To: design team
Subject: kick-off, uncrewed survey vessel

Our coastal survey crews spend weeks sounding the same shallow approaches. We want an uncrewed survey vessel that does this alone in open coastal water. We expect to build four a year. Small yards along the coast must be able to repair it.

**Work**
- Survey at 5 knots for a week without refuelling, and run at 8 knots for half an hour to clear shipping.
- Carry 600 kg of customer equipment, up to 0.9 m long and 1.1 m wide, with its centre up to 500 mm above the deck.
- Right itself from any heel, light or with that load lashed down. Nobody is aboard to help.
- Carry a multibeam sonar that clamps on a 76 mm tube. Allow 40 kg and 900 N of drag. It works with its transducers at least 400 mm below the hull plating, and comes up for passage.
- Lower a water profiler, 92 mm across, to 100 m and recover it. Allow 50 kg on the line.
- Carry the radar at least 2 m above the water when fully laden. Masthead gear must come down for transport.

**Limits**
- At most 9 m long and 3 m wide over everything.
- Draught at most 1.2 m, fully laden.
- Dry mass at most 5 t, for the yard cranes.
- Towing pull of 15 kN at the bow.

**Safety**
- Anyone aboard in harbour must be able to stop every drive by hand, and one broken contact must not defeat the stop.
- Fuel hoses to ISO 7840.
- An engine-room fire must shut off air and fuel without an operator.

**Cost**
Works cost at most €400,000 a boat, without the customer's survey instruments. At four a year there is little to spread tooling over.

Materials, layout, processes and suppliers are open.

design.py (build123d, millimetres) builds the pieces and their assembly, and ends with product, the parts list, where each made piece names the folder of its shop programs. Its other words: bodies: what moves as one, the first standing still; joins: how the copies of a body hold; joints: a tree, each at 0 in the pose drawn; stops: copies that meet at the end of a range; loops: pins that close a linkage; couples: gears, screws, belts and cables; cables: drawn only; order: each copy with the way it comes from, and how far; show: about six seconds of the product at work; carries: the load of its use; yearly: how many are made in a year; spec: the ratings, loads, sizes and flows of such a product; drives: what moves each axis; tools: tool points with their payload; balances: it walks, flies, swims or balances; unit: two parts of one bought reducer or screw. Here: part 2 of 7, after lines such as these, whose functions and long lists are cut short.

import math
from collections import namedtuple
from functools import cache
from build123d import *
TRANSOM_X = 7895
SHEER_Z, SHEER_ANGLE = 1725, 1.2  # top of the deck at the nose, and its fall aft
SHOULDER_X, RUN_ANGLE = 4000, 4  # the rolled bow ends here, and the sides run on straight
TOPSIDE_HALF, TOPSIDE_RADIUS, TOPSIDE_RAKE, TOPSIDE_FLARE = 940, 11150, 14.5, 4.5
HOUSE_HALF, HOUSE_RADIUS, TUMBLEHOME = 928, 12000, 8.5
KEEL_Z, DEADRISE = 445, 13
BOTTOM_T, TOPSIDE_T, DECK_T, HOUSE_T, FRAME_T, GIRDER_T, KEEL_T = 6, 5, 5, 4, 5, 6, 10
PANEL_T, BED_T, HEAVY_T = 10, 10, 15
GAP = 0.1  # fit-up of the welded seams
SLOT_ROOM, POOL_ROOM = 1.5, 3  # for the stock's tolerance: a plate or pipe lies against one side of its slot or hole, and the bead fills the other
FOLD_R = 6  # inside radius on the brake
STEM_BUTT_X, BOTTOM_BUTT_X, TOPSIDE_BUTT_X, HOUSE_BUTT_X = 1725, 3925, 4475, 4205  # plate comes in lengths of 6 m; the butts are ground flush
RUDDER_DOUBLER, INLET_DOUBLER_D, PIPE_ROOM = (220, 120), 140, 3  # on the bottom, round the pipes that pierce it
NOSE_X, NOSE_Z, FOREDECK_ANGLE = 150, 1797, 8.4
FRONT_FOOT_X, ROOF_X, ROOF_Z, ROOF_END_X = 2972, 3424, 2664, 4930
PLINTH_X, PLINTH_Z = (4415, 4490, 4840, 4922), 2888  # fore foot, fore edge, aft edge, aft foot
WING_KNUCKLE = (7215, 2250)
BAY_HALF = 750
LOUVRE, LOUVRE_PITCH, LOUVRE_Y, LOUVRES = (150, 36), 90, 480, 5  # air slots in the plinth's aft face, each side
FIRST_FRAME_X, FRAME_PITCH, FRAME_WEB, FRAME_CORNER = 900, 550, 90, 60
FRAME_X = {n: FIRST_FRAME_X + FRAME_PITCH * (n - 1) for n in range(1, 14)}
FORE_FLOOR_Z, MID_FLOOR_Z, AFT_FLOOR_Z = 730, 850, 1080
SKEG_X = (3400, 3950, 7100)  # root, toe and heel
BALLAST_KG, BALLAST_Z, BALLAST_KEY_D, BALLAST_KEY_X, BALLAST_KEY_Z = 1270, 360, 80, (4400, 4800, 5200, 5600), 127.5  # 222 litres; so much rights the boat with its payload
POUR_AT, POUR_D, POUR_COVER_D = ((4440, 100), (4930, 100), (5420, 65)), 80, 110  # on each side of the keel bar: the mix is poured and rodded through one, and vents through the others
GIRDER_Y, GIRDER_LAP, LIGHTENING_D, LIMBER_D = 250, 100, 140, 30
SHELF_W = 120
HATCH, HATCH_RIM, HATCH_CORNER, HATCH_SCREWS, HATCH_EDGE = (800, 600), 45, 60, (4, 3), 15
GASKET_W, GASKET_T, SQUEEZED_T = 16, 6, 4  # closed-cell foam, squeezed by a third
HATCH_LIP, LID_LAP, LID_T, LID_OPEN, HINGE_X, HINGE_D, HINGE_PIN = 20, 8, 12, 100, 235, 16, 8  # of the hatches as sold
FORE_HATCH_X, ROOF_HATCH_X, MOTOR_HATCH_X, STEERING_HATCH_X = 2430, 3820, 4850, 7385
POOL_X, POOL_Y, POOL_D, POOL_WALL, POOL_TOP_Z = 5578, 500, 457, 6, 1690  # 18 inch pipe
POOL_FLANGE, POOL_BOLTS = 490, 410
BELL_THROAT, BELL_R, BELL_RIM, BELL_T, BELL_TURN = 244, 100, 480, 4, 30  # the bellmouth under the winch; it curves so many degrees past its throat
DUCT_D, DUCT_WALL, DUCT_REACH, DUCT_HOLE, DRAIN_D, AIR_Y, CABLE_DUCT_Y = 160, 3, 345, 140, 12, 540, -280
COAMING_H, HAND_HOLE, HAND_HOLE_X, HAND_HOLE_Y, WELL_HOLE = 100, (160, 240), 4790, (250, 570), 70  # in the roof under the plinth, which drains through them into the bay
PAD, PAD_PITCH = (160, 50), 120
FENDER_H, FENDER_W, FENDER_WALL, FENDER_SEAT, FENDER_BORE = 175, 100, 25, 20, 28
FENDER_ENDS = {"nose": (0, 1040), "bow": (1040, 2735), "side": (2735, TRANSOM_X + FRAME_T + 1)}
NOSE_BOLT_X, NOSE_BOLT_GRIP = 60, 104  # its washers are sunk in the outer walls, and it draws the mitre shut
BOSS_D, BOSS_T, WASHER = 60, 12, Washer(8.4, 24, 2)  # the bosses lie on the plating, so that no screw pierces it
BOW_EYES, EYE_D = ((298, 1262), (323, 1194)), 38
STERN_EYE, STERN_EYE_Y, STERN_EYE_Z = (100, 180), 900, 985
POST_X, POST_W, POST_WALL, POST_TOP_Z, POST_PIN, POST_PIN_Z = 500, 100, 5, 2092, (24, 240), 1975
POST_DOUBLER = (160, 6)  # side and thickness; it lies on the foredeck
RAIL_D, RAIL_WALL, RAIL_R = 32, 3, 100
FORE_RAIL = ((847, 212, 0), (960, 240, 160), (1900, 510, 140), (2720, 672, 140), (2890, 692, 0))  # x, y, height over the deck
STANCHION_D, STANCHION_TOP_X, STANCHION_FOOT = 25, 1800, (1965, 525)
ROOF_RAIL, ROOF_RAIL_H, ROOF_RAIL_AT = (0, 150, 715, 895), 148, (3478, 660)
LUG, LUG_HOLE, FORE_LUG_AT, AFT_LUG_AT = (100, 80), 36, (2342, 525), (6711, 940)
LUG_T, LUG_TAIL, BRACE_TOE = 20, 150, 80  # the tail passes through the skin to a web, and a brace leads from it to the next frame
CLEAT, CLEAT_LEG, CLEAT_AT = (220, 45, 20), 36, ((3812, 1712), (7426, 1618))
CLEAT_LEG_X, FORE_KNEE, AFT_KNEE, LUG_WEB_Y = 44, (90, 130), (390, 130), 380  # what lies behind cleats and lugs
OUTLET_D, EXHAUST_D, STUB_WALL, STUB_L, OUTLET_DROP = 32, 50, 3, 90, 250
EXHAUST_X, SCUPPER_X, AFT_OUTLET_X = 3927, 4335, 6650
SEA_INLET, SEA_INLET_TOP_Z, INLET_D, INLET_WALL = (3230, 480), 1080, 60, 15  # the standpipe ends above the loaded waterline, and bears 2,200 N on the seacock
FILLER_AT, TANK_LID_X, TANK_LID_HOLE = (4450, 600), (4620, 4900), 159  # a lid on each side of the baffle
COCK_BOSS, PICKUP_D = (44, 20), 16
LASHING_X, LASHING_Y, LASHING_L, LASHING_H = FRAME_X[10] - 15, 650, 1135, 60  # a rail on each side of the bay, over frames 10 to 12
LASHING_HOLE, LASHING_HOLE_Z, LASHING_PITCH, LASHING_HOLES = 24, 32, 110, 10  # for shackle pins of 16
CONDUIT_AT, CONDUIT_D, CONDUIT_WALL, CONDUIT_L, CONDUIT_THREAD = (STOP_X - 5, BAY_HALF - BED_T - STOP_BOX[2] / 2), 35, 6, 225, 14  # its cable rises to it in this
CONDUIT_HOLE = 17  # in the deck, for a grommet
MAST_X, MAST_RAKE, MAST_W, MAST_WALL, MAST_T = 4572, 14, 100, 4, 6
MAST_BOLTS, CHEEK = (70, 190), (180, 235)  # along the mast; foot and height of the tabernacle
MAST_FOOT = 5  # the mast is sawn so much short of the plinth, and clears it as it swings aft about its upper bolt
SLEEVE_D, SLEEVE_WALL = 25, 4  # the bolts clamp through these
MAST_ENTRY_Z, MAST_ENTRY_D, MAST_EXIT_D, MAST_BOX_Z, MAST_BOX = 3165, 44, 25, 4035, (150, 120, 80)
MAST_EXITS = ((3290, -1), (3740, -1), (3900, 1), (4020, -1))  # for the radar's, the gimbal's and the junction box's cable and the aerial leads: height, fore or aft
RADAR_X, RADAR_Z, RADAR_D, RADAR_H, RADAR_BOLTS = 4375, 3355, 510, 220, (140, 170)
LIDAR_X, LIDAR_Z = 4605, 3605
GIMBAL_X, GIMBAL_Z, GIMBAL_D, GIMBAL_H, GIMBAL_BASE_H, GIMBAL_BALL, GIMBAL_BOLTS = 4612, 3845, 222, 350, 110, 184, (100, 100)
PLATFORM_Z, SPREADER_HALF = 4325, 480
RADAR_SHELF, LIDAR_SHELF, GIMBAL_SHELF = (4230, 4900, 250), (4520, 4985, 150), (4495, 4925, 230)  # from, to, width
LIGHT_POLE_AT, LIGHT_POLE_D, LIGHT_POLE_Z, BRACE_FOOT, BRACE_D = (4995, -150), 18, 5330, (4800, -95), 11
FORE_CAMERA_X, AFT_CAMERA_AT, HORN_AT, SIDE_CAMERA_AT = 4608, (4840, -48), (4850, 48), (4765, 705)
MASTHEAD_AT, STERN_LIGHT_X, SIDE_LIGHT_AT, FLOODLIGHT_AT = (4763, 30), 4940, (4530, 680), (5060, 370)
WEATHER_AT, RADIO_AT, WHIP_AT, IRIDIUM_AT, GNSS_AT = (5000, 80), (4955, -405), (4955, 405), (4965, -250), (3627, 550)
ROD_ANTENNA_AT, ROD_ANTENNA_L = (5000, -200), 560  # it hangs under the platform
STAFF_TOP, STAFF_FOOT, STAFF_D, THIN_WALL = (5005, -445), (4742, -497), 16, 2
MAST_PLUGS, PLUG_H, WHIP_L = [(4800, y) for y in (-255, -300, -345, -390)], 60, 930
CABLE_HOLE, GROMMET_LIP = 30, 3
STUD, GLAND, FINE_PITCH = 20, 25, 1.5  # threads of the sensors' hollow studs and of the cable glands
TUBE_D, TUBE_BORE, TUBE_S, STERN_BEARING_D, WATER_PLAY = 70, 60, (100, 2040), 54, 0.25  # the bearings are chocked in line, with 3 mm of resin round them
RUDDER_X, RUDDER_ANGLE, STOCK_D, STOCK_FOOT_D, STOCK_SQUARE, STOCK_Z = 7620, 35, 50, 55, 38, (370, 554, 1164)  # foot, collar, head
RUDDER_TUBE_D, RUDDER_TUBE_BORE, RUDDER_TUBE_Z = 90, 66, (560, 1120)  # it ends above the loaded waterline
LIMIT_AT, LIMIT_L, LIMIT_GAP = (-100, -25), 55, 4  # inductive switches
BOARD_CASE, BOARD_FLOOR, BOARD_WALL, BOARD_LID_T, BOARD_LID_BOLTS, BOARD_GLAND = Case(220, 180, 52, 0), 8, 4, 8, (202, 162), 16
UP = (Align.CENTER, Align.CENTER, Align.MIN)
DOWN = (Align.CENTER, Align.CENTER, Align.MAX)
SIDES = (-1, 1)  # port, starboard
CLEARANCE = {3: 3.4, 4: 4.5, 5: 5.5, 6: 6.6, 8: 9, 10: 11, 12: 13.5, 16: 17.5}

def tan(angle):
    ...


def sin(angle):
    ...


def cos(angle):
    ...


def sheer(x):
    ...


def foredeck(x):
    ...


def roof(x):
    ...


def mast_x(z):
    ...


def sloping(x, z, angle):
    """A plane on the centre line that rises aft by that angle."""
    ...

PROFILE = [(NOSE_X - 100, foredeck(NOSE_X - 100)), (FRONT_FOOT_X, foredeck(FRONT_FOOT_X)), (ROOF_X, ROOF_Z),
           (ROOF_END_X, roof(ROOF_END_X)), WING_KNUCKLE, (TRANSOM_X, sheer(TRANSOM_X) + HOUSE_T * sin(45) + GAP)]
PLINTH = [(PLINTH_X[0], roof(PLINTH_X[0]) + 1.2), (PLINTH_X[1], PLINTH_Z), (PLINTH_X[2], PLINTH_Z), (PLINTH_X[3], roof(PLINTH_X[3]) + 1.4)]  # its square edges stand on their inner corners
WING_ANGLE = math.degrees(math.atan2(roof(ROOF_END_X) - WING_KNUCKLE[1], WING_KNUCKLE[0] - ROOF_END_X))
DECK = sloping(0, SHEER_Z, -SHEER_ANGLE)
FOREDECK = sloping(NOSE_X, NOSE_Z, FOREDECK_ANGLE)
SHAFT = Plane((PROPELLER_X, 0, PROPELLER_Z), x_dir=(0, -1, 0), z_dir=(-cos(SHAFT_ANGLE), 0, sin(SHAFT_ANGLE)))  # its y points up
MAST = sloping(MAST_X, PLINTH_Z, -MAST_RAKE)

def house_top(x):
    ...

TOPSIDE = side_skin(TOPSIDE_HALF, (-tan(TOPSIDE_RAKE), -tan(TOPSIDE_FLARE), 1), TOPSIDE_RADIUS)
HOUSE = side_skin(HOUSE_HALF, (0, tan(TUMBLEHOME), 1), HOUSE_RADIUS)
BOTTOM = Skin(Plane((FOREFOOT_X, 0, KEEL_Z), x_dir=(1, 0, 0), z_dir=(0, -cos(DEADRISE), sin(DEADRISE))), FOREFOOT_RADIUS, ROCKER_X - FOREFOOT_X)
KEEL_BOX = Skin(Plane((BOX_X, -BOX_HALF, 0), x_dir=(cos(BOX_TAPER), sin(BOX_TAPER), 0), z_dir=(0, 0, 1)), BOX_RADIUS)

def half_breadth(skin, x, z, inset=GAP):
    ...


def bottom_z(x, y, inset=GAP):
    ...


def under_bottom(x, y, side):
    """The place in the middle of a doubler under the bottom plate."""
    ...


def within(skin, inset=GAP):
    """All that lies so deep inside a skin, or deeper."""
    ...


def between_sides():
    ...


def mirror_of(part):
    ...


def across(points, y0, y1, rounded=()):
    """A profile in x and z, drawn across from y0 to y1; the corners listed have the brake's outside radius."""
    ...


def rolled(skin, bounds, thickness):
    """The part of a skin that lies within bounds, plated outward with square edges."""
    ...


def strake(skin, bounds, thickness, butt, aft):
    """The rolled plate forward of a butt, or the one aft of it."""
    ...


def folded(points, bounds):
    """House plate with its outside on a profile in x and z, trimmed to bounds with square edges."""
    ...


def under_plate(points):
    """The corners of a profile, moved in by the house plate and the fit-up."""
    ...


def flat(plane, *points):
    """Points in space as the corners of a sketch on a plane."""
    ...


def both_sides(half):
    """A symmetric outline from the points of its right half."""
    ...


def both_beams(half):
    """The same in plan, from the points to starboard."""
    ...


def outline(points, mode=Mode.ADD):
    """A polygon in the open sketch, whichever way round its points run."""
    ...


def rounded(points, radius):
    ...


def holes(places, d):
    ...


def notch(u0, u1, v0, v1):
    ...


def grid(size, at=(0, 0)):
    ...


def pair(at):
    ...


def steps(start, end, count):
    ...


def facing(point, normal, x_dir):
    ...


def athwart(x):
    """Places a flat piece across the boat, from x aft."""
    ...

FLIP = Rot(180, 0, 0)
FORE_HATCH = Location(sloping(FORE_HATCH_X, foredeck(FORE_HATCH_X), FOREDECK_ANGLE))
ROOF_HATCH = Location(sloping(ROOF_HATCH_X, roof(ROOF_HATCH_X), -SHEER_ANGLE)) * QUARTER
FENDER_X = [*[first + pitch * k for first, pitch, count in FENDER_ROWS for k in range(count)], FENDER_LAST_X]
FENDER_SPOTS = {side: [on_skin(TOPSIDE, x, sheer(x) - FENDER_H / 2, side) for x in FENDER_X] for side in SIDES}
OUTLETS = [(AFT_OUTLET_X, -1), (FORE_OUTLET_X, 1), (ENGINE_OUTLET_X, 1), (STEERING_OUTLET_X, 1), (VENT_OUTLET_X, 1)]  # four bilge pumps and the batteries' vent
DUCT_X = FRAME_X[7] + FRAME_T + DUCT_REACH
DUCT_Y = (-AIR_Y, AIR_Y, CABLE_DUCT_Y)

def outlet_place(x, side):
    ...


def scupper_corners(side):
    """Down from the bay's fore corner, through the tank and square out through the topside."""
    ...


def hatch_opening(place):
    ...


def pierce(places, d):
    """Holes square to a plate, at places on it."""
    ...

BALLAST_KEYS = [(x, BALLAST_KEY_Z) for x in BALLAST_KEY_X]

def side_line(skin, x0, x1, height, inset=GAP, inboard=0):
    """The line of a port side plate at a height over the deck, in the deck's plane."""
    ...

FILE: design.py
def lug_brace(at, n):
    """Under the skin, from a lug's tail to frame n; it takes the slings' pull along the boat."""
    x0, x1, under = at[0] + LUG_T / 2, FRAME_X[n], HOUSE_T / cos(FOREDECK_ANGLE if n < 7 else WING_ANGLE) + GAP
    with BuildPart() as brace:
        with BuildSketch():
            outline([(x0, house_top(x0) - under), (x1, house_top(x1) - under), (x1, house_top(x1) - BRACE_TOE), (x0, house_top(at[0]) - LUG_TAIL)])
        extrude(amount=GIRDER_T)
    return brace.part


def make_fore_lug_brace():
    return lug_brace(FORE_LUG_AT, 4)


def make_aft_lug_brace():
    return lug_brace(AFT_LUG_AT, 12)


def cleat_knee(foot, height):
    """One stands behind each leg of a cleat; its corner is the foot of the house side."""
    lean = height * tan(TUMBLEHOME)
    with BuildPart() as knee:
        with BuildSketch():
            outline([(0, 0), (-lean, height), (-lean - 15, height), (-foot, 15), (-foot, 0)])
        extrude(amount=FRAME_T)
    return knee.part


def make_fore_cleat_knee():
    return cleat_knee(*FORE_KNEE)


def make_aft_cleat_knee():
    """It reaches across the wing, so that its toe bears on the deck beside the bay wall."""
    return cleat_knee(*AFT_KNEE)


def make_stern_knee():
    """Leads the pull of a stern eye into the bottom and the last frame."""
    x0, x1, top = FRAME_X[13] + FRAME_T + GAP, TRANSOM_X, STERN_EYE_Z + STERN_EYE[1] / 2 + 20
    fore, aft = ((x, bottom_z(x, STERN_EYE_Y + GIRDER_T / 2, 0)) for x in (x0, x1))
    with BuildPart() as knee:
        with BuildSketch():
            outline([fore, aft, (x1, top), (x1 - 30, top), (x0, fore[1] + FRAME_WEB)])
        extrude(amount=GIRDER_T)
    return knee.part


def handed(x, side):
    """Places a flat piece across the boat, from x aft: as it is to starboard, turned round to port."""
    return athwart(x) if side > 0 else athwart(x + FRAME_T) * Rot(0, 180, 0)


# ================================================================ hull: plating
def hull_bounds():
    """The port half, from the keel bar outboard and under the deck; the transom stands between the plates."""
    end = TRANSOM_X + FRAME_T
    return across([(0, 0), (end, 0), (end, sheer(end) - DECK_T - GAP / 2), (0, sheer(0) - DECK_T - GAP / 2)], -2 * TOPSIDE_HALF, -KEEL_T / 2 - GAP)


def bottom_plate(side, aft):
    slip = BOTTOM_T * sin(DEADRISE)  # the cut edges stand square to the plate, so upright pipes need this much more room
    with BuildPart() as bounds:
        add(hull_bounds() & within(TOPSIDE, GAP / 2))
        with BuildSketch(SHAFT):
            with Locations(Rot(0, 0, DEADRISE) * Pos(0, BOTTOM_T / 2)):
                SlotOverall(TUBE_D + 2 * GAP + BOTTOM_T, TUBE_D + 2 * GAP, rotation=90)
        extrude(amount=TUBE_S[1], mode=Mode.SUBTRACT)
        pipes = [(POOL_X, POOL_Y - POOL_ROOM / 2, POOL_D + POOL_ROOM), (RUDDER_X, 0, RUDDER_TUBE_D + 2 * PIPE_ROOM)] + [(*SEA_INLET, INLET_D + 2 * PIPE_ROOM)] * (side > 0)
        for x, y, d in pipes:
            with Locations((x, slip / 2 - y)):
                Cylinder((d + slip) / 2 + GAP, SHEER_Z, align=UP, mode=Mode.SUBTRACT)
        pierce(pour_holes(-1), POUR_D)
    return strake(BOTTOM, bounds.part, BOTTOM_T, BOTTOM_BUTT_X, aft)


def pour_holes(side):
    return [under_bottom(*at, side) * FLIP * Pos(0, 0, 1.5 * BOTTOM_T + GAP) for at in POUR_AT]


@cache
def in_keel_box(low, high):
    """The port half of the ballast keel's room between two heights."""
    return within(KEEL_BOX, 0) & across([(SKEG_X[0], low), (SKEG_X[2], low), (SKEG_X[2], high), (SKEG_X[0], high)], -GIRDER_Y, -KEEL_T / 2)


@cache
def make_port_keel_cheek():
    with BuildPart() as bounds:
        add(across([(SKEG_X[0], 0), (SKEG_X[2], 0), (SKEG_X[2], FORE_FLOOR_Z), (SKEG_X[0], FORE_FLOOR_Z)], -GIRDER_Y, -KEEL_T / 2 - GAP / 2))
        add(within(BOTTOM, -BOTTOM_T - GAP / 2), mode=Mode.SUBTRACT)
        with BuildSketch(SHAFT):
            Circle(TUBE_D / 2 + GAP)
        extrude(amount=TUBE_S[1], mode=Mode.SUBTRACT)
    return rolled(KEEL_BOX, bounds.part, BOTTOM_T)


def make_starboard_keel_cheek():
    return mirror_of(make_port_keel_cheek())


def make_keel_sole():
    return in_keel_box(0, KEEL_T)


def make_ballast():
    """Poured into the keel on both sides, over an epoxy primer that keeps the shot off the aluminium; it runs through the keel bar's holes, so that it stays in place with the boat upside down."""
    with BuildPart() as ballast:
        add(in_keel_box(KEEL_T, BALLAST_Z))
        mirror(about=Plane.XZ)
        with Locations(*[(x, 0, z) for x, z in BALLAST_KEYS]):
            Cylinder(0.99 * BALLAST_KEY_D / 2, 2 * KEEL_T, rotation=(90, 0, 0))  # the resin shrinks as it sets
    return ballast.part


def make_pour_cover():
    with BuildPart() as cover:
        Cylinder(POUR_COVER_D / 2, BOTTOM_T, align=UP)
    return cover.part


def make_port_bow_bottom():
    return bottom_plate(-1, aft=False)


def make_port_aft_bottom():
    return bottom_plate(-1, aft=True)


def make_starboard_bow_bottom():
    return mirror_of(bottom_plate(1, aft=False))


def make_starboard_aft_bottom():
    return mirror_of(bottom_plate(1, aft=True))


def leaning_hole(d):
    """For an upright pipe in a doubler, which lies at the bottom's slope."""
    SlotOverall(d / cos(DEADRISE) + BOTTOM_T * tan(DEADRISE) + 4 * GAP, d + 7 * GAP, rotation=90, mode=Mode.SUBTRACT)


def make_rudder_doubler():
    """One lies on each side of the keel bar, and they take the rudder tube between them."""
    length, width = RUDDER_DOUBLER
    with BuildPart() as doubler:
        with BuildSketch():
            RectangleRounded(length, 2 * width, 50)
            leaning_hole(RUDDER_TUBE_D)
            notch(-length, length, -2 * width, (KEEL_T / 2 + GAP) / cos(DEADRISE) + BOTTOM_T / 2 * tan(DEADRISE))
        extrude(amount=BOTTOM_T / 2, both=True)
    return doubler.part


def make_inlet_doubler():
    with BuildPart() as doubler:
        with BuildSketch():
            Circle(INLET_DOUBLER_D / 2)
            leaning_hole(INLET_D)
        extrude(amount=BOTTOM_T / 2, both=True)
    return doubler.part


def topside(side, aft):
    with BuildPart() as plate:
        add(strake(TOPSIDE, hull_bounds() & within(BOTTOM, GAP / 2), TOPSIDE_T, TOPSIDE_BUTT_X, aft))
        for x, on, d in [(*outlet, OUTLET_D) for outlet in OUTLETS] + [(SCUPPER_X, side, RAIL_D), (EXHAUST_X, -1, EXHAUST_D)]:
            if on == side and aft == (x > TOPSIDE_BUTT_X):
                pierce([outlet_place(x, -1)], d + 2 * GAP)
    return plate.part


def make_port_bow_topside():
    return topside(-1, aft=False)


def make_port_aft_topside():
    return topside(-1, aft=True)


def make_starboard_bow_topside():
    return mirror_of(topside(1, aft=False))


def make_starboard_aft_topside():
    return mirror_of(topside(1, aft=True))


def make_sheer_shelf():
    end = FRAME_X[7] + FRAME_T + GAP
    with BuildPart() as shelf:
        with BuildSketch():
            with BuildLine():
                outer, inner = (side_line(TOPSIDE, 0, end, 0, 0, inboard) for inboard in (0, SHELF_W))
                Line(outer[0], inner[0])
                Line(outer[1], inner[1])
            make_face()
            notch(-100, end, -GAP / 2, 2 * SHELF_W)
        extrude(amount=DECK_T, dir=(0, 0, 1))
    return shelf.part


def make_main_deck():
    def in_plan(x, y):
        return flat(DECK, (x, y, sheer(x)))[0]

    with BuildPart() as deck:
        with BuildSketch():
            outline(both_beams([in_plan(x, half_breadth(TOPSIDE, x, sheer(x), 0)) for x in (FRAME_X[7] + FRAME_T + 1.5 * GAP, TRANSOM_X + FRAME_T)]))
            with Locations(in_plan(MOTOR_HATCH_X, 0), in_plan(STEERING_HATCH_X, 0)):
                RectangleRounded(*HATCH, HATCH_CORNER, mode=Mode.SUBTRACT)
            holes(pair(in_plan(POOL_X, POOL_Y - POOL_ROOM / 2)), POOL_D + POOL_ROOM + 2 * GAP)
            holes([at for x in TANK_LID_X for at in pair(in_plan(x, FILLER_AT[1]))], TANK_LID_HOLE)
            holes(flat(DECK, *[scupper_corners(side)[0] for side in SIDES]), RAIL_D + 2 * GAP)
            holes(pair(in_plan(*FILLER_AT)), EXHAUST_D + 2 * GAP)
            holes(pair(in_plan(*CONDUIT_AT)), CONDUIT_HOLE)
        extrude(amount=DECK_T)
    return deck.part


@cache
def house_side(aft):
    bow, foot, brow, _, knuckle, stern = PROFILE
    corners = [bow, foot, brow, *PLINTH, knuckle, stern, (TRANSOM_X, sheer(TRANSOM_X) + GAP), (bow[0], sheer(bow[0]) + GAP)]
    return strake(HOUSE, across(corners, -2 * HOUSE_HALF, -GAP / 2, [brow, *PLINTH[1:3], knuckle]), HOUSE_T, HOUSE_BUTT_X, aft)


def make_port_bow_house_side():
    return house_side(aft=False)


def make_port_aft_house_side():
    return house_side(aft=True)


def make_starboard_bow_house_side():
    return mirror_of(house_side(aft=False))


def make_starboard_aft_house_side():
    return mirror_of(house_side(aft=True))


def socket_slot(plane, foot, toward, d, mode=Mode.SUBTRACT):
    """The slot in a plate that a slanting tube's end drops into: round its mouth at one end, and round its flank at the other."""
    (u, v), (u1, v1) = flat(plane, foot, toward)
    rise = (Vector(toward) - Vector(foot)).normalized().dot(plane.z_dir)
    half, mouth = d / 2 + GAP, d / 2 * (1 / rise - rise)
    with BuildSketch(mode=Mode.PRIVATE) as slot:
        with BuildLine():
            EllipticalCenterArc((0, 0), half / rise, half, start_angle=-90, arc_size=180)
            EllipticalCenterArc((-mouth, 0), half * rise + GAP, half, start_angle=90, arc_size=180)
            for side in SIDES:
                Line((-mouth, side * half), (0, side * half))
        make_face()
    with Locations(Location((u, v), math.degrees(math.atan2(v1 - v, u1 - u)))):
        add(slot.sketch, mode=mode)


def lug_slot(plane, at, side, mode):
    """An upright lug passes through a sloping plate."""
    (x, y), lean = at, abs(plane.z_dir.X / plane.z_dir.Z)
    with Locations(*flat(plane, (x, side * y, house_top(x) - HOUSE_T / 2))):
        Rectangle(LUG_T * math.hypot(1, lean) + HOUSE_T * lean + SLOT_ROOM, LUG[0] + 2 * GAP, mode=mode)


def make_foredeck():
    def edge(x, side):
        return flat(FOREDECK, (x, side * half_breadth(HOUSE, x, foredeck(x)), foredeck(x)))[0]

    stations = steps(NOSE_X + 36, FRONT_FOOT_X - GAP, 12)
    with BuildPart() as deck:
        with BuildSketch():
            with BuildLine():
                for side in SIDES:
                    Spline(*[edge(x, side) for x in stations])
                for x in (stations[0], stations[-1]):
                    Line(edge(x, -1), edge(x, 1))
            make_face()
            with Locations(*flat(FOREDECK, FORE_HATCH.position)):
                RectangleRounded(*HATCH, HATCH_CORNER, mode=Mode.SUBTRACT)
            with Locations(*flat(FOREDECK, (POST_X, 0, foredeck(POST_X) - HOUSE_T / 2))):
                RectangleRounded(POST_W / cos(FOREDECK_ANGLE) + HOUSE_T * tan(FOREDECK_ANGLE) + 8 * GAP, POST_W + 2 * GAP, 2 * POST_WALL, mode=Mode.SUBTRACT)
            for side in SIDES:
                lug_slot(FOREDECK, FORE_LUG_AT, side, Mode.SUBTRACT)
                rail = fore_rail_points(side)
                for foot, toward in (rail[:2], rail[:-3:-1]):
                    socket_slot(FOREDECK, foot, toward, RAIL_D)
                socket_slot(FOREDECK, *stanchion_ends(side), STANCHION_D)
        extrude(amount=HOUSE_T, dir=(0, 0, 1))
    return deck.part


def make_roof():
    """The steep front and the roof, folded from one plate."""
    top = sloping(ROOF_X, ROOF_Z, -SHEER_ANGLE)
    with BuildPart() as plate:
        add(folded(PROFILE[1:4], between_sides()))
        hatch_opening(ROOF_HATCH)
        with BuildSketch(top.offset(1)):
            for side in SIDES:
                rail = [(roof_rail_place(side) * Pos(p)).position for p in roof_rail_points()]
                for foot, toward in (rail[:2], rail[:-3:-1]):
                    socket_slot(top, foot, toward, RAIL_D, Mode.ADD)
            with Locations(*flat(top, *[(DUCT_X, y, roof(DUCT_X)) for y in DUCT_Y])):
                Circle(DUCT_HOLE / 2)
            with Locations(*flat(top, *[(x, y, roof(x)) for x, y in pair(GNSS_AT)])):
                Circle(STUD / 2)
            with Locations(*flat(top, *[(HAND_HOLE_X, side * y, roof(HAND_HOLE_X)) for y in HAND_HOLE_Y for side in SIDES])):
                RectangleRounded(*HAND_HOLE, 50)
            with Locations(*flat(top, (HAND_HOLE_X, 0, roof(HAND_HOLE_X)))):  # between the tabernacle's cheeks
                Circle(WELL_HOLE / 2)
        extrude(amount=-HOUSE_T - 2, mode=Mode.SUBTRACT)
    return plate.part


def make_plinth():
    (x0, z0), (x1, z1) = PLINTH[2:]
    back = Plane(((x0 + x1) / 2, 0, (z0 + z1) / 2), x_dir=(x1 - x0, 0, z1 - z0), z_dir=(z0 - z1, 0, x1 - x0))
    with BuildPart() as plinth:
        add(folded(PLINTH, between_sides()))
        with BuildSketch(back):
            with Locations(*pair((0, LOUVRE_Y))):
                with GridLocations(0, LOUVRE_PITCH, 1, LOUVRES):
                    SlotOverall(*LOUVRE)
        extrude(amount=HOUSE_T + 1, both=True, mode=Mode.SUBTRACT)
        pierce([(*at, PLINTH_Z) for at in (*pair(SIDE_CAMERA_AT), *pair(SIDE_LIGHT_AT), STAFF_FOOT)], STUD)
        pierce([(*at, PLINTH_Z) for at in MAST_PLUGS], GLAND)
        with Locations(*[(CHEEK_X, side * (CHEEK_Y + SLOT_ROOM / 2), PLINTH_Z) for side in SIDES]):
            Box(CHEEK[0] + 4 * GAP, KEEL_T + SLOT_ROOM + 2 * GAP, 4 * HOUSE_T, mode=Mode.SUBTRACT)
    return plinth.part


@cache
def make_port_wing_top():
    x, slope = ROOF_END_X + HOUSE_T * tan(WING_ANGLE - SHEER_ANGLE) + GAP, sloping(*WING_KNUCKLE, -WING_ANGLE)
    with BuildPart() as plate:
        add(folded([(x, house_top(x)), *PROFILE[4:]], within(HOUSE) & across([(0, 0), (2 * TRANSOM_X, 0), (0, 4 * PLINTH_Z)], -2 * HOUSE_HALF, -BAY_HALF)))
        with BuildSketch(slope):
            lug_slot(slope, AFT_LUG_AT, -1, Mode.ADD)
        extrude(amount=HOUSE_T + 1, both=True, mode=Mode.SUBTRACT)
    return plate.part


def make_starboard_wing_top():
    return mirror_of(make_port_wing_top())


def make_bay_wall():
    x0, (_, brow, knuckle, stern) = FRAME_X[7] + FRAME_T + GAP, under_plate(PROFILE[2:])
    with BuildPart() as wall:
        with BuildSketch() as shape:
            outline([(x0, sheer(x0) + GAP), (stern[0] - GAP, sheer(stern[0]) + GAP), knuckle, brow, (x0, roof(x0) - HOUSE_T - GAP)])
            fillet(shape.vertices().sort_by_distance((*WING_KNUCKLE, 0))[0], 2 * FOLD_R)
        extrude(amount=HOUSE_T)
    return wall.part


# ================================================================ pipes and fittings welded to the hull
def pipe(d, wall, length, start=0, end=0, bevel=0):
    """Sawn tube along z from 0; start and end are mitres that rise along x, bevel one at the start that rises along y."""
    with BuildPart() as tube:
        with BuildSketch(Plane.XY.offset(-d)):
            Circle(d / 2)
            if wall:
                Circle(d / 2 - wall, mode=Mode.SUBTRACT)
        extrude(amount=length + 2 * d)
        split(bisect_by=Plane((0, 0, 0), z_dir=(-tan(start), -tan(bevel), 1)), keep=Keep.TOP)
        split(bisect_by=Plane((0, 0, length), z_dir=(-tan(end), 0, 1)), keep=Keep.BOTTOM)
    return tube.part


POOL_FOOT_Z = round(bottom_z(POOL_X, POOL_Y)) - 3 * BOTTOM_T
POOL_L = POOL_TOP_Z - HEAVY_T - POOL_FOOT_Z
POOL_FALL = 2.5  # the bottom's rise aft at the moon pools


def make_port_moon_pool():
    return pipe(POOL_D, POOL_WALL, POOL_L, POOL_FALL, 0, -DEADRISE)


def make_starboard_moon_pool():
    return pipe(POOL_D, POOL_WALL, POOL_L, POOL_FALL, 0, DEADRISE)


BELL_CORNER = 2 * BELL_T

BELL_NECK = BELL_CORNER * (1 + sin(BELL_TURN)) + BELL_R * sin(BELL_TURN)  # from its top to its throat
BELL_TOP_R = BELL_THROAT / 2 + BELL_R * (1 - cos(BELL_TURN)) - BELL_CORNER * cos(BELL_TURN)
BELL_HOLE, BELL_H = BELL_THROAT + 6, BELL_NECK + BELL_R


def bell_line(out):
    """The bellmouth's profile from its top to its rim, so far outside the face that the cable runs on."""
    with BuildLine() as line:
        top = Line((BELL_HOLE / 2, -out), (BELL_TOP_R, -out))
        corner = JernArc(top @ 1, (1, 0), BELL_CORNER + out, 90 + BELL_TURN)
        flare = JernArc(corner @ 1, corner % 1, BELL_R - out, -90 - BELL_TURN)
        Line(flare @ 1, (BELL_RIM / 2, BELL_H - out))
    return line.wire()


def make_bellmouth():
    """Welded under the starboard pool, it gives the cable a round lead and guides the profiler in; z runs down from its top."""
    inside, outside = bell_line(0), bell_line(BELL_T)
    with BuildPart() as bell:
        with BuildSketch(Plane.XZ):
            with BuildLine():
                add([inside, outside])
                for end in (0, 1):
                    Line(inside @ end, outside @ end)
            make_face()
        revolve(axis=Axis.Z)
    return bell.part


def make_pool_flange():
    with BuildPart() as flange:
        with BuildSketch():
            RectangleRounded(POOL_FLANGE, POOL_FLANGE, 40)
            holes([(0, 0)], POOL_D - 2 * POOL_WALL)
            holes(grid((POOL_BOLTS, POOL_BOLTS)), 10)
        extrude(amount=HEAVY_T)
    return flange.part


def make_stern_tube():
    return pipe(TUBE_D, (TUBE_D - TUBE_BORE) / 2, TUBE_S[1] - TUBE_S[0])


DUCT_L = round((DUCT_REACH - GAP) / sin(45), 1)


DRAIN_Z = 2 * DRAIN_D - DUCT_D / 2


def make_duct():
    """A knee under the roof's overhang that leads air or cables between the plinth and the engine room; spray drains into the bay at its foot."""
    with BuildPart() as duct:
        add(pipe(DUCT_D, DUCT_WALL, DUCT_L, -45, 45 - SHEER_ANGLE))
        with Locations((0, 0, DRAIN_Z)):
            Cylinder(DRAIN_D / 2, DUCT_D, rotation=(0, 90, 0), align=UP, mode=Mode.SUBTRACT)
    return duct.part


def make_air_coaming():
    """Stands on the roof round an air hole, so that water in the plinth runs past it."""
    return pipe(DUCT_D, DUCT_WALL, COAMING_H)


def make_outlet():
    return pipe(OUTLET_D, STUB_WALL, STUB_L)


def make_wide_stub():
    return pipe(EXHAUST_D, STUB_WALL, STUB_L)


SEA_INLET_Z = round(bottom_z(*SEA_INLET)) - 4 * BOTTOM_T


def make_sea_inlet():
    return pipe(INLET_D, INLET_WALL, SEA_INLET_TOP_Z - SEA_INLET_Z)


def disc(d, bore, thickness):
    with BuildPart() as ring:
        with BuildSketch():
            Circle(d / 2)
            holes([(0, 0)], bore)
        extrude(amount=thickness)
    return ring.part


def make_fender_boss():
    return disc(BOSS_D, 8, BOSS_T)


def washer(size):
    return disc(size.d, size.bore, size.thickness)


def make_cock_boss():
    return disc(COCK_BOSS[0], STUD, COCK_BOSS[1])


def make_fan_gasket():
    return disc(DUCT_HOLE + 20, DUCT_HOLE, GASKET_T)


def make_pad():
    """Welded to a bulkhead, a bay wall or the mast, it takes two screws without piercing it."""
    with BuildPart() as pad:
        with BuildSketch():
            RectangleRounded(*PAD, 8)
            holes([(side * PAD_PITCH / 2, 0) for side in SIDES], 6)
        extrude(amount=BED_T)
    return pad.part


def bent_tube(points):
    with BuildPart() as rail:
        with BuildLine() as path:
            FilletPolyline(*points, radius=RAIL_R)
        with BuildSketch(Plane(points[0], z_dir=Vector(points[1]) - Vector(points[0]))):
            Circle(RAIL_D / 2)
            Circle(RAIL_D / 2 - RAIL_WALL, mode=Mode.SUBTRACT)
        sweep(path=path.wire())
    return rail.part


def sunk(foot, toward, normal, d=RAIL_D):
    """The end of a slanting rail, so deep in its socket that no part of its mouth shows."""
    way = (Vector(toward) - Vector(foot)).normalized()
    rise = way.dot(normal)
    return Vector(foot) - way * (d / 2 * math.sqrt(1 - rise**2) / rise)


def fore_rail_points(side):
    return [Vector(x, side * y, foredeck(x) + height) for x, y, height in FORE_RAIL]


def with_feet(points, normal):
    return [sunk(*points[:2], normal), *points[1:-1], sunk(*points[:-3:-1], normal)]


def fore_rail_path(side):
    return with_feet(fore_rail_points(side), FOREDECK.z_dir)


def make_port_fore_rail():
    return bent_tube(fore_rail_path(-1))


def make_starboard_fore_rail():
    return bent_tube(fore_rail_path(1))


def stanchion_ends(side):
    a, b = fore_rail_points(side)[1:3]
    x, y = STANCHION_FOOT
    return Vector(x, side * y, foredeck(x)), a + (b - a) * ((STANCHION_TOP_X - a.X) / (b.X - a.X))


def stanchion_place(side):
    """At the rail's axis: z runs up the stanchion, and the rail crosses it in the plane of x and z."""
    (foot, top), (a, b) = stanchion_ends(side), fore_rail_points(side)[1:3]
    way = (top - foot).normalized()
    return facing(top, way, (b - a) - way * (b - a).dot(way))


STANCHION_L = round((sunk(*stanchion_ends(1), FOREDECK.z_dir, STANCHION_D) - stanchion_ends(1)[1]).length, 1)
STANCHION_ANGLE = round((stanchion_ends(1)[0] - stanchion_ends(1)[1]).get_angle(fore_rail_points(1)[2] - fore_rail_points(1)[1]), 1)
STANCHION_CUT = 4  # the sawn end stops this far short of the rail's axis


def make_stanchion():
    with BuildPart() as stanchion:
        with Locations((0, 0, -STANCHION_L)):
            add(pipe(STANCHION_D, RAIL_WALL, STANCHION_L - STANCHION_CUT, 0, STANCHION_ANGLE - 90))
        Cylinder(RAIL_D / 2 + GAP, 8 * RAIL_D, rotation=(0, -STANCHION_ANGLE, 0), mode=Mode.SUBTRACT)  # coped to the rail
    return stanchion.part


def roof_rail_points():
    return [Vector(x, 0, ROOF_RAIL_H * (0 < k < 3)) for k, x in enumerate(ROOF_RAIL)]


def roof_rail_path():
    return with_feet(roof_rail_points(), Vector(0, 0, 1))


def roof_rail_place(side):
    x, y = ROOF_RAIL_AT
    return Location(sloping(x, roof(x), -SHEER_ANGLE)) * Pos(0, side * y) * Rot(0, 0, side * RUN_ANGLE)


def make_roof_rail():
    return bent_tube(roof_rail_path())


def scupper_place(side):
    """At its knee: z runs up to the deck, and x outboard."""
    top, knee, mouth = scupper_corners(side)
    return facing(knee, top - knee, (mouth - knee) - DECK.z_dir * (mouth - knee).dot(DECK.z_dir))


def scupper_path():
    return [Plane(scupper_place(-1)).to_local_coords(corner) for corner in scupper_corners(-1)]


def make_scupper():
    return bent_tube(scupper_path())


POST_L = round(POST_TOP_Z - sheer(POST_X) - GAP / 2, 1)  # it passes through the foredeck and stands on the sheer shelves


def box_tube(width, wall, length, start, end):
    """Sawn square tube along z from 0, with mitres that rise along x."""
    with BuildPart() as tube:
        with BuildSketch(Plane.XY.offset(-width)):
            RectangleRounded(width, width, 2 * wall)
            RectangleRounded(width - 2 * wall, width - 2 * wall, wall, mode=Mode.SUBTRACT)
        extrude(amount=length + 2 * width)
        split(bisect_by=Plane((0, 0, 0), z_dir=(-tan(start), 0, 1)), keep=Keep.TOP)
        split(bisect_by=Plane((0, 0, length), z_dir=(-tan(end), 0, 1)), keep=Keep.BOTTOM)
    return tube.part


def make_bow_post():
    with BuildPart() as post:
        add(box_tube(POST_W, POST_WALL, POST_L, -SHEER_ANGLE, 0))
        with Locations((0, 0, POST_L - POST_TOP_Z + POST_PIN_Z)):
            Cylinder(POST_PIN[0] / 2 + GAP, 2 * POST_W, rotation=(90, 0, 0), mode=Mode.SUBTRACT)
    return post.part


def make_post_cap():
    with BuildPart() as cap:
        with BuildSketch():
            RectangleRounded(POST_W + 10, POST_W + 10, 12)
        extrude(amount=MAST_T)
    return cap.part


def make_post_doubler():
    """Spreads the tow's pull into the foredeck, whose own bead round the post is ground flush under it."""
    side, thickness = POST_DOUBLER
    lean = thickness * tan(FOREDECK_ANGLE)  # the post is upright, and the foredeck slopes
    with BuildPart() as doubler:
        with BuildSketch():
            RectangleRounded(side, side, 20)
            with Locations((lean / 2, 0)):
                RectangleRounded(POST_W / cos(FOREDECK_ANGLE) + lean + 8 * GAP, POST_W + 2 * GAP, 2 * POST_WALL, mode=Mode.SUBTRACT)
        extrude(amount=thickness)
    return doubler.part


def make_post_pin():
    return pipe(POST_PIN[0], 0, POST_PIN[1])


def make_lifting_lug():
    """The boat is lifted on all four, from a spreader that keeps the slings within 15 degrees of plumb."""
    width, height = LUG
    with BuildPart() as lug:
        with BuildSketch() as shape:
            outline(both_sides([(width / 2, -LUG_TAIL), (width / 2, 5), (width / 3, height)]))
            fillet(shape.vertices().group_by(Axis.Y)[-1], width / 3)
            holes([(0, height / 2 + 2)], LUG_HOLE)
        extrude(amount=LUG_T)
    return lug.part


def make_stern_eye():
    reach, height = STERN_EYE
    with BuildPart() as eye:
        with BuildSketch() as shape:
            Rectangle(reach, height, align=(Align.MIN, Align.CENTER))
            fillet(shape.vertices().group_by(Axis.X)[-1], 45)
            holes(pair((reach - 45, 38)), EYE_D)
        extrude(amount=KEEL_T)
    return eye.part


def make_cleat():
    length, reach, thickness = CLEAT
    with BuildPart() as cleat:
        with BuildSketch():
            with Locations((0, reach - 9)):
                SlotOverall(length, 18)
            with Locations(*[(side * CLEAT_LEG_X, 0) for side in SIDES]):
                Rectangle(CLEAT_LEG, reach - 9, align=(Align.CENTER, Align.MIN))
        extrude(amount=thickness)
    return cleat.part


def make_lashing_rail():
    """The payload is shackled or strapped to it, and hangs on it with the boat upside down."""
    with BuildPart() as rail:
        with BuildSketch() as shape:
            Rectangle(LASHING_L, LASHING_H, align=(Align.MIN, Align.MIN))
            fillet(shape.vertices().group_by(Axis.Y)[-1], 30)
            with Locations((LASHING_L / 2, LASHING_HOLE_Z)):
                with GridLocations(LASHING_PITCH, 0, LASHING_HOLES, 1):
                    Circle(LASHING_HOLE / 2, mode=Mode.SUBTRACT)
        extrude(amount=KEEL_T)
    return rail.part


def make_stop_conduit():
    """Stands on the deck over a hole; a gland in its top keeps the room below watertight."""
    with BuildPart() as conduit:
        add(pipe(CONDUIT_D, CONDUIT_WALL, CONDUIT_L))
        with Locations((0, 0, CONDUIT_L)):
            Cylinder(GLAND / 2, CONDUIT_THREAD, align=DOWN, mode=Mode.SUBTRACT)
    return conduit.part


def hatch_screws():
    a, b = (size / 2 + HATCH_RIM - HATCH_EDGE for size in HATCH)
    along, over = (steps(-reach, reach, count - 1) for reach, count in zip((a - HATCH_CORNER - 20, b - HATCH_CORNER - 40), HATCH_SCREWS))
    return [(x, side * b) for side in SIDES for x in along] + [(side * a, y) for side in SIDES for y in over]


def round_hatch(margin, mode=Mode.ADD):
    RectangleRounded(HATCH[0] + 2 * margin, HATCH[1] + 2 * margin, HATCH_CORNER + margin, mode=mode)


def hatch_plate(thickness, hole, inside=None):
    with BuildPart() as plate:
        with BuildSketch():
            round_hatch(HATCH_RIM)
            if inside is not None:
                round_hatch(inside, Mode.SUBTRACT)
            holes(hatch_screws(), hole)
        extrude(amount=thickness)
    return plate.part


def make_hatch_frame():
    return hatch_plate(HEAVY_T, 8, 0)


def make_hatch_spacer():
    """The screws clamp the hatch's coaming on it, outboard of the gasket, and it sets the gasket's squeeze."""
    return hatch_plate(SQUEEZED_T, CLEARANCE[8], GASKET_W + 1)


def make_hatch_gasket():
    with BuildPart() as gasket:
        with BuildSketch():
            round_hatch(GASKET_W)
            round_hatch(0, Mode.SUBTRACT)
        extrude(amount=GASKET_T)
    return gasket.part


LID_AXIS = (HATCH[1] / 2 + LID_LAP + HINGE_D / 2 + 1, DECK_T + HINGE_D / 2)  # y and z over the spacer
KNUCKLE = 30


def along_hinge(d, length, places, mode=Mode.ADD):
    with Locations(*[(x, *LID_AXIS) for x in places]):
        Cylinder(d / 2, length, rotation=(0, 90, 0), mode=mode)


def make_hatch_coaming():
    """It stays bolted down for the life of the boat."""
    hinges = [side * HINGE_X for side in SIDES]
    lugs = [x + end * (KNUCKLE + 0.1) for x in hinges for end in SIDES]
    with BuildPart() as coaming:
        add(hatch_plate(DECK_T, CLEARANCE[8], -HATCH_LIP))
        with BuildSketch():
            round_hatch(4 - HATCH_LIP)
            round_hatch(-HATCH_LIP, Mode.SUBTRACT)
        extrude(amount=-HEAVY_T)
        with Locations(*[(x, LID_AXIS[0], DECK_T) for x in lugs]):
            Box(KNUCKLE, HINGE_D, HINGE_D / 2, align=UP)
        along_hinge(HINGE_D, KNUCKLE, lugs)
        along_hinge(HINGE_PIN, 2 * KNUCKLE, hinges)
    return coaming.part


def make_hatch_cover():
    """Two handles turn its dogs under the coaming's lip; seal, dogs and stay aren't drawn"""
    hinges, handles = [side * HINGE_X for side in SIDES], [(side * HINGE_X, 90 - HATCH[1] / 2, DECK_T + LID_T) for side in SIDES]
    with BuildPart() as cover:
        with BuildSketch(Plane.XY.offset(DECK_T)):
            round_hatch(LID_LAP)
        extrude(amount=LID_T)
        chamfer(cover.edges().group_by(Axis.Z)[-1], 3)
        with BuildSketch(Plane.XY.offset(DECK_T)):
            round_hatch(-HATCH_LIP)
        extrude(amount=LID_T - 4, mode=Mode.SUBTRACT)
        with Locations(*handles):
            Cylinder(64, 44, align=DOWN)
            Cylinder(60, 40, align=DOWN, mode=Mode.SUBTRACT)  # room for the fingers
            Box(100, 18, 10, align=DOWN)
            Cylinder(8, 40, align=DOWN)
        with Locations(*[(x, LID_AXIS[0] - HINGE_D / 2, LID_AXIS[1]) for x in hinges]):
            Box(KNUCKLE, HINGE_D, HINGE_PIN)
        along_hinge(HINGE_D - 1, KNUCKLE, hinges)
        along_hinge(HINGE_PIN + 0.1, KNUCKLE, hinges, Mode.SUBTRACT)
    return cover.part


@cache
def fender_run():
    """The whole port fender: a hollow D along the sheer, still too long at both ends; fender() mitres it at the nose and cuts it square there."""
    nose, shoulder, stern = -FENDER_W, SHOULDER_X, TRANSOM_X + FENDER_W
    bow = [Vector(x, -half_breadth(TOPSIDE, x, sheer(x) - FENDER_H / 2, -TOPSIDE_T), sheer(x)) for x in (nose, shoulder, stern)]
    with BuildPart() as fender:
        with BuildLine() as path:
            run = Line(bow[2], bow[1])
            TangentArc(bow[1], bow[0], tangent=run % 1)
        with BuildSketch(Plane(bow[2], x_dir=DECK.z_dir.cross(run % 1), z_dir=run % 1)):
            with Locations((FENDER_W - FENDER_H / 2, -FENDER_H / 2)):
                Circle(FENDER_H / 2)
                Rectangle(FENDER_W, FENDER_H, align=(Align.MAX, Align.CENTER))
            with Locations((FENDER_W / 2 + 2, -FENDER_H / 2)):
                SlotOverall(FENDER_H / 2, FENDER_W - 2 * FENDER_WALL, rotation=90, mode=Mode.SUBTRACT)
        sweep(path=path.wire())
        add(within(TOPSIDE, -TOPSIDE_T - GAP), mode=Mode.SUBTRACT)
    return fender.part


NOSE_BOLTS = [facing((NOSE_BOLT_X, side * NOSE_BOLT_GRIP / 2, sheer(NOSE_BOLT_X) - FENDER_H / 2), (0, side, 0), (1, 0, 0)) for side in SIDES]


@cache
def fender(name):
    x0, x1 = FENDER_ENDS[name]
    with BuildPart() as length:
        add(fender_run() & across([(x0, 0), (x1 - 1, 0), (x1 - 1, ROOF_Z), (x0, ROOF_Z)], -2 * TOPSIDE_HALF, -GAP))
        spots = [spot * Pos(0, 0, TOPSIDE_T) for x, spot in zip(FENDER_X, FENDER_SPOTS[-1]) if x0 < x < x1]
        with Locations(*spots):
            Cylinder(BOSS_D / 2 + 5, 2 * BOSS_T, mode=Mode.SUBTRACT)
            Cylinder(CLEARANCE[8] / 2, 3 * FENDER_SEAT, mode=Mode.SUBTRACT)
            with Locations((0, 0, FENDER_SEAT)):
                Cylinder(FENDER_BORE / 2, 2 * FENDER_W, rotation=(0, 0, 90), align=UP, mode=Mode.SUBTRACT)
        if x0 < NOSE_BOLT_X:
            with Locations(NOSE_BOLTS[0]):
                Cylinder(8 / 2, 2 * NOSE_BOLT_GRIP, mode=Mode.SUBTRACT)  # the rubber closes on the shank
                Cylinder(FENDER_BORE / 2, FENDER_W, align=UP, mode=Mode.SUBTRACT)
    return length.part


def make_port_nose_fender():
    return fender("nose")


def make_port_bow_fender():
    return fender("bow")


def make_port_side_fender():
    return fender("side")


def make_starboard_nose_fender():
    return mirror_of(fender("nose"))


def make_starboard_bow_fender():
    return mirror_of(fender("bow"))


def make_starboard_side_fender():
    return mirror_of(fender("side"))


# ================================================================ standard parts
def cap_screw(d, length):
    head, key = {3: (5.5, 2.5), 4: (7, 3), 6: (10, 5), 8: (13, 6), 10: (16, 8), 12: (18, 10), 16: (24, 14)}[d]
    with BuildPart() as screw:
        Cylinder(head / 2, d, align=UP)
        Cylinder(d / 2, length, align=DOWN)
        with BuildSketch(Plane.XY.offset(d)):
            RegularPolygon(key / 2, 6, major_radius=False)
        extrude(amount=-0.55 * d, mode=Mode.SUBTRACT)
    return screw.part


def hexagon(flats, height, z=0):
    with BuildSketch(Plane.XY.offset(z)) as shape:
        RegularPolygon(flats / 2, 6, major_radius=False)
    extrude(shape.sketch, amount=height)


def turned(*points):
    """Adds a profile of radii and heights, revolved about z."""
    with BuildSketch(Plane.XZ) as profile:
        outline(points)
    revolve(profile.sketch, Axis.Z)


def lock_nut(d):
    flats, height, collar_d, whole = {8: (13, 6.8, 12, 9.2), 16: (24, 14.8, 22, 19.6)}[d]
    with BuildPart() as nut:
        hexagon(flats, height)
        Cylinder(collar_d / 2, whole, align=UP)
        Cylinder(d / 2, whole, align=UP, mode=Mode.SUBTRACT)
    return nut.part


def cable_gland(bore, places):
    with BuildPart() as gland:
        hexagon(29, 5)
        Cylinder(GLAND / 2, 12, align=UP)
        hexagon(27, 12, 12)
        with Locations((0, 0, 24)):
            Cone(13, 10.5, 5, align=UP)
        Cylinder(GLAND / 2, 8, align=DOWN)
        with Locations(*places):
            Cylinder(bore / 2, 80, mode=Mode.SUBTRACT)
    return gland.part


FOURFOLD = grid((7.4, 7.4))


def make_gland():
    return cable_gland(17, [(0, 0)])


def make_fourfold_gland():
    return cable_gland(6.4, FOURFOLD)


def make_board_gland():
    with BuildPart() as gland:
        hexagon(20, 4)
        Cylinder(BOARD_GLAND / 2, 10, align=UP)
        hexagon(19, 10, 10)
        with Locations((0, 0, 20)):
            Cone(9, 7, 4, align=UP)
        Cylinder(BOARD_GLAND / 2, 8, align=DOWN)
        Cylinder(5.2, 60, mode=Mode.SUBTRACT)
    return gland.part


def make_mast_connector():
    """A socket in the plinth with the mast cable's plug on it."""
    with BuildPart() as connector:
        hexagon(32, 6)
        turned((0, -14), (GLAND / 2, -14), (GLAND / 2, 0), (14, 0), (14, 10), (17, 10), (17, 28), (14, 28), (14, PLUG_H - 14), (10, PLUG_H), (0, PLUG_H))
    return connector.part


def make_limit_switch():
    """Its face is z = 0, and its lead leaves at the other end."""
    with BuildPart() as switch:
        Cylinder(STUD / 2, LIMIT_L, align=DOWN)
        hexagon(22, 8, -LIMIT_L)
    return switch.part


def grommet(hole, wall):
    """z = 0 is the outside of the wall that it sits in."""
    r, lip = hole / 2, GROMMET_LIP
    with BuildPart() as ring:
        turned((r - lip, lip), (r + lip, lip), (r + lip, 0), (r, 0), (r, -wall), (r + lip / 2, -wall), (r, -wall - lip), (r - lip, -wall - lip))
    return ring.part


def circlip(size):
    """As it sits in its groove; it thins towards its lugs."""
    inner, lugs = size.groove / 2, size.gap / 2 + 2.5
    with BuildPart() as ring:
        with BuildSketch():
            with Locations((0, 0.2 * size.back)):
                Circle(inner + 0.8 * size.back)
            with Locations(*[(side * lugs, -0.6 * inner) for side in SIDES]):
                Rectangle(5, inner + size.lug, align=(Align.CENTER, Align.MAX))
            Circle(inner + size.lug, mode=Mode.INTERSECT)
            holes([(0, 0)], size.groove)
            notch(-size.gap / 2, size.gap / 2, -size.groove, 0)
            holes([(side * lugs, 2.7 - inner - size.lug) for side in SIDES], 2.5)
        extrude(amount=size.thickness)
    return ring.part


def groove(size, z):
    """Cuts a circlip's groove, from z upward."""
    with BuildSketch(Plane.XY.offset(z)) as ring:
        Circle(size.groove)
        holes([(0, 0)], size.groove)
    extrude(ring.sketch, amount=size.slot, mode=Mode.SUBTRACT)


def key(size):
    length, width, height = size
    with BuildPart() as parallel_key:
        with BuildSketch():
            SlotOverall(length, width)
        extrude(amount=height)
    return parallel_key.part


def keyway(size, d, z, sunk_by):
    """Cuts a key's seat into the +x side of a shaft along z."""
    with Locations(key_seat(d, z, sunk_by)):
        add(key(size), mode=Mode.SUBTRACT)


def key_seat(d, z, sunk_by):
    return facing((d / 2 - sunk_by, 0, z), (1, 0, 0), (0, 0, 1))


def keyway_top(size, d, sunk_by):
    return d / 2 - sunk_by + size[2] + 0.3


def hub_keyway(size, d, sunk_by, length):
    Box(keyway_top(size, d, sunk_by), size[1], length, align=(Align.MIN, Align.CENTER, Align.CENTER), mode=Mode.SUBTRACT)


def hollow_stud():
    """The threaded stem of a sensor, through which its cable leaves."""
    Cylinder(STUD / 2, 14, align=DOWN)
    Cylinder(5, 14, align=DOWN, mode=Mode.SUBTRACT)


def tapped_base(places, d):
    with Locations(*places):
        Cylinder(d / 2, 2 * d, align=UP, mode=Mode.SUBTRACT)


# ================================================================ mast
MAST_L = round((PLATFORM_Z - MAST_T - PLINTH_Z) / cos(MAST_RAKE) - 2 * GAP, 1)
CHEEK_X, CHEEK_Y = MAST_X + 40, MAST_W / 2 + KEEL_T / 2  # the cheeks are welded in with the mast bolted between them as the gauge


def up_mast(z):
    return round((z - PLINTH_Z) / cos(MAST_RAKE))


def make_mast():
    with BuildPart() as mast:
        with Locations((0, 0, MAST_FOOT)):
            add(box_tube(MAST_W, MAST_WALL, MAST_L - MAST_FOOT, MAST_RAKE, MAST_RAKE))
        with Locations(*[(0, 0, z) for z in MAST_BOLTS]):
            Cylinder(SLEEVE_D / 2 + GAP, 2 * MAST_W, rotation=(90, 0, 0), mode=Mode.SUBTRACT)
        with Locations((0, 0, up_mast(MAST_ENTRY_Z))):
            Cylinder(MAST_ENTRY_D / 2, MAST_W, rotation=(90, 0, 0), align=UP, mode=Mode.SUBTRACT)
        for z, way in MAST_EXITS:
            with Locations((0, 0, up_mast(z))):
                Cylinder(MAST_EXIT_D / 2, MAST_W, rotation=(0, 90 * way, 0), align=UP, mode=Mode.SUBTRACT)
    return mast.part


def mast_bolt(z):
    return MAST.from_local_coords((0, 0, z + GAP))


def make_mast_sleeve():
    return pipe(SLEEVE_D, SLEEVE_WALL, MAST_W)


def make_tabernacle_cheek():
    """Stands on the roof and rises through a slot in the plinth, in which it parts the air that comes in from the air that goes out."""
    foot, height = CHEEK
    top, (fore_foot, fore_edge, aft_edge, aft_foot) = mast_x(PLINTH_Z + height), under_plate(PLINTH)
    fore, aft = CHEEK_X - foot / 2, CHEEK_X + foot / 2
    with BuildPart() as cheek:
        with BuildSketch() as shape:
            outline([fore_foot, fore_edge, (fore, fore_edge[1]), (fore, PLINTH_Z), (top - 45, PLINTH_Z + height), (top + 30, PLINTH_Z + height), (aft, PLINTH_Z), (aft, aft_edge[1]), aft_edge, aft_foot])
            fillet(shape.vertices().group_by(Axis.Y)[-1], 25)
            fillet([shape.vertices().sort_by_distance((*corner, 0))[0] for corner in (fore_edge, aft_edge)], 2 * FOLD_R)
            holes([(mast_bolt(z).X, mast_bolt(z).Z) for z in MAST_BOLTS], CLEARANCE[16])
            holes([(SIDE_CAMERA_AT[0], PLINTH_Z - 110)], 40)
        extrude(amount=KEEL_T)
    return cheek.part


def mast_way(z):
    """The hole in a shelf whose top is at z, round the mast, and the slot behind it for the cables."""
    x, length = mast_x(z - MAST_T / 2), MAST_W / cos(MAST_RAKE) + MAST_T * tan(MAST_RAKE)
    with Locations((x + SLOT_ROOM / 2, SLOT_ROOM / 2)):
        RectangleRounded(length + SLOT_ROOM + 2 * GAP, MAST_W + SLOT_ROOM + 2 * GAP, 2 * MAST_WALL - 1, mode=Mode.SUBTRACT)
    with Locations((x + length / 2 + 26, 0)):
        SlotOverall(90, 32, rotation=90, mode=Mode.SUBTRACT)


def channel_shelf(size, z, flange, x, bolts, d):
    """A shelf with its sides folded down, deepest under its load; z = 0 is its top."""
    x0, x1, width = size
    radius, shallow = 2 * FOLD_R + MAST_T, 40
    with BuildPart() as shelf:
        with BuildSketch(Plane.YZ.offset(x0)) as channel:
            Rectangle(width, flange, align=(Align.CENTER, Align.MAX))
            fillet(channel.vertices().group_by(Axis.Y)[-1], radius)
            with Locations((0, -MAST_T - flange)):
                RectangleRounded(width - 2 * MAST_T, 2 * flange, radius - MAST_T, mode=Mode.SUBTRACT)
        extrude(amount=x1 - x0)
        add(across([(x0, 1), (x0, -shallow), (x0 + 70, -flange), (x + 50, -flange), (x + 150, -shallow), (x1, -shallow), (x1, 1)], -width, width), mode=Mode.INTERSECT)
        with BuildSketch():
            with Locations(((x0 + x1) / 2, 0)):
                Rectangle(x1 - x0, width)
            mast_way(z)
            holes(grid(bolts, (x, 0)), CLEARANCE[d])
            holes([(x + 25, 0)], 36)
            if x == RADAR_X:
                holes([AFT_CAMERA_AT, HORN_AT], STUD)
        extrude(amount=-2 * flange, mode=Mode.INTERSECT)
    return shelf.part


def make_radar_shelf():
    return channel_shelf(RADAR_SHELF, RADAR_Z, 95, RADAR_X, RADAR_BOLTS, 8)


def make_gimbal_shelf():
    return channel_shelf(GIMBAL_SHELF, GIMBAL_Z, 62, GIMBAL_X, GIMBAL_BOLTS, 6)


def make_lidar_shelf():
    x0, x1, width = LIDAR_SHELF
    with BuildPart() as shelf:
        with BuildSketch():
            add(rounded(both_beams([(x0, width / 2), (x1, width / 2)]), 40))
            mast_way(LIDAR_Z)
            holes([(LIDAR_X, 0), (STERN_LIGHT_X, 0)], STUD)
        extrude(amount=-MAST_T)
    return shelf.part


PLATFORM_STUDS = [(FORE_CAMERA_X, 0), MASTHEAD_AT, WEATHER_AT, RADIO_AT, WHIP_AT, IRIDIUM_AT, ROD_ANTENNA_AT, *pair(FLOODLIGHT_AT)]
PLATFORM_WAYS = pair((LIGHT_POLE_AT[0] + 45, LIGHT_POLE_AT[1]))
BRACE_ENDS = (Vector(*BRACE_FOOT, PLATFORM_Z), Vector(LIGHT_POLE_AT[0] - 22, LIGHT_POLE_AT[1], LIGHT_POLE_Z - GAP))
BRACE_WAY = (BRACE_ENDS[1] - BRACE_ENDS[0]).normalized()
BRACE_LEAN = round(BRACE_WAY.get_angle(Vector(0, 0, 1)), 1)
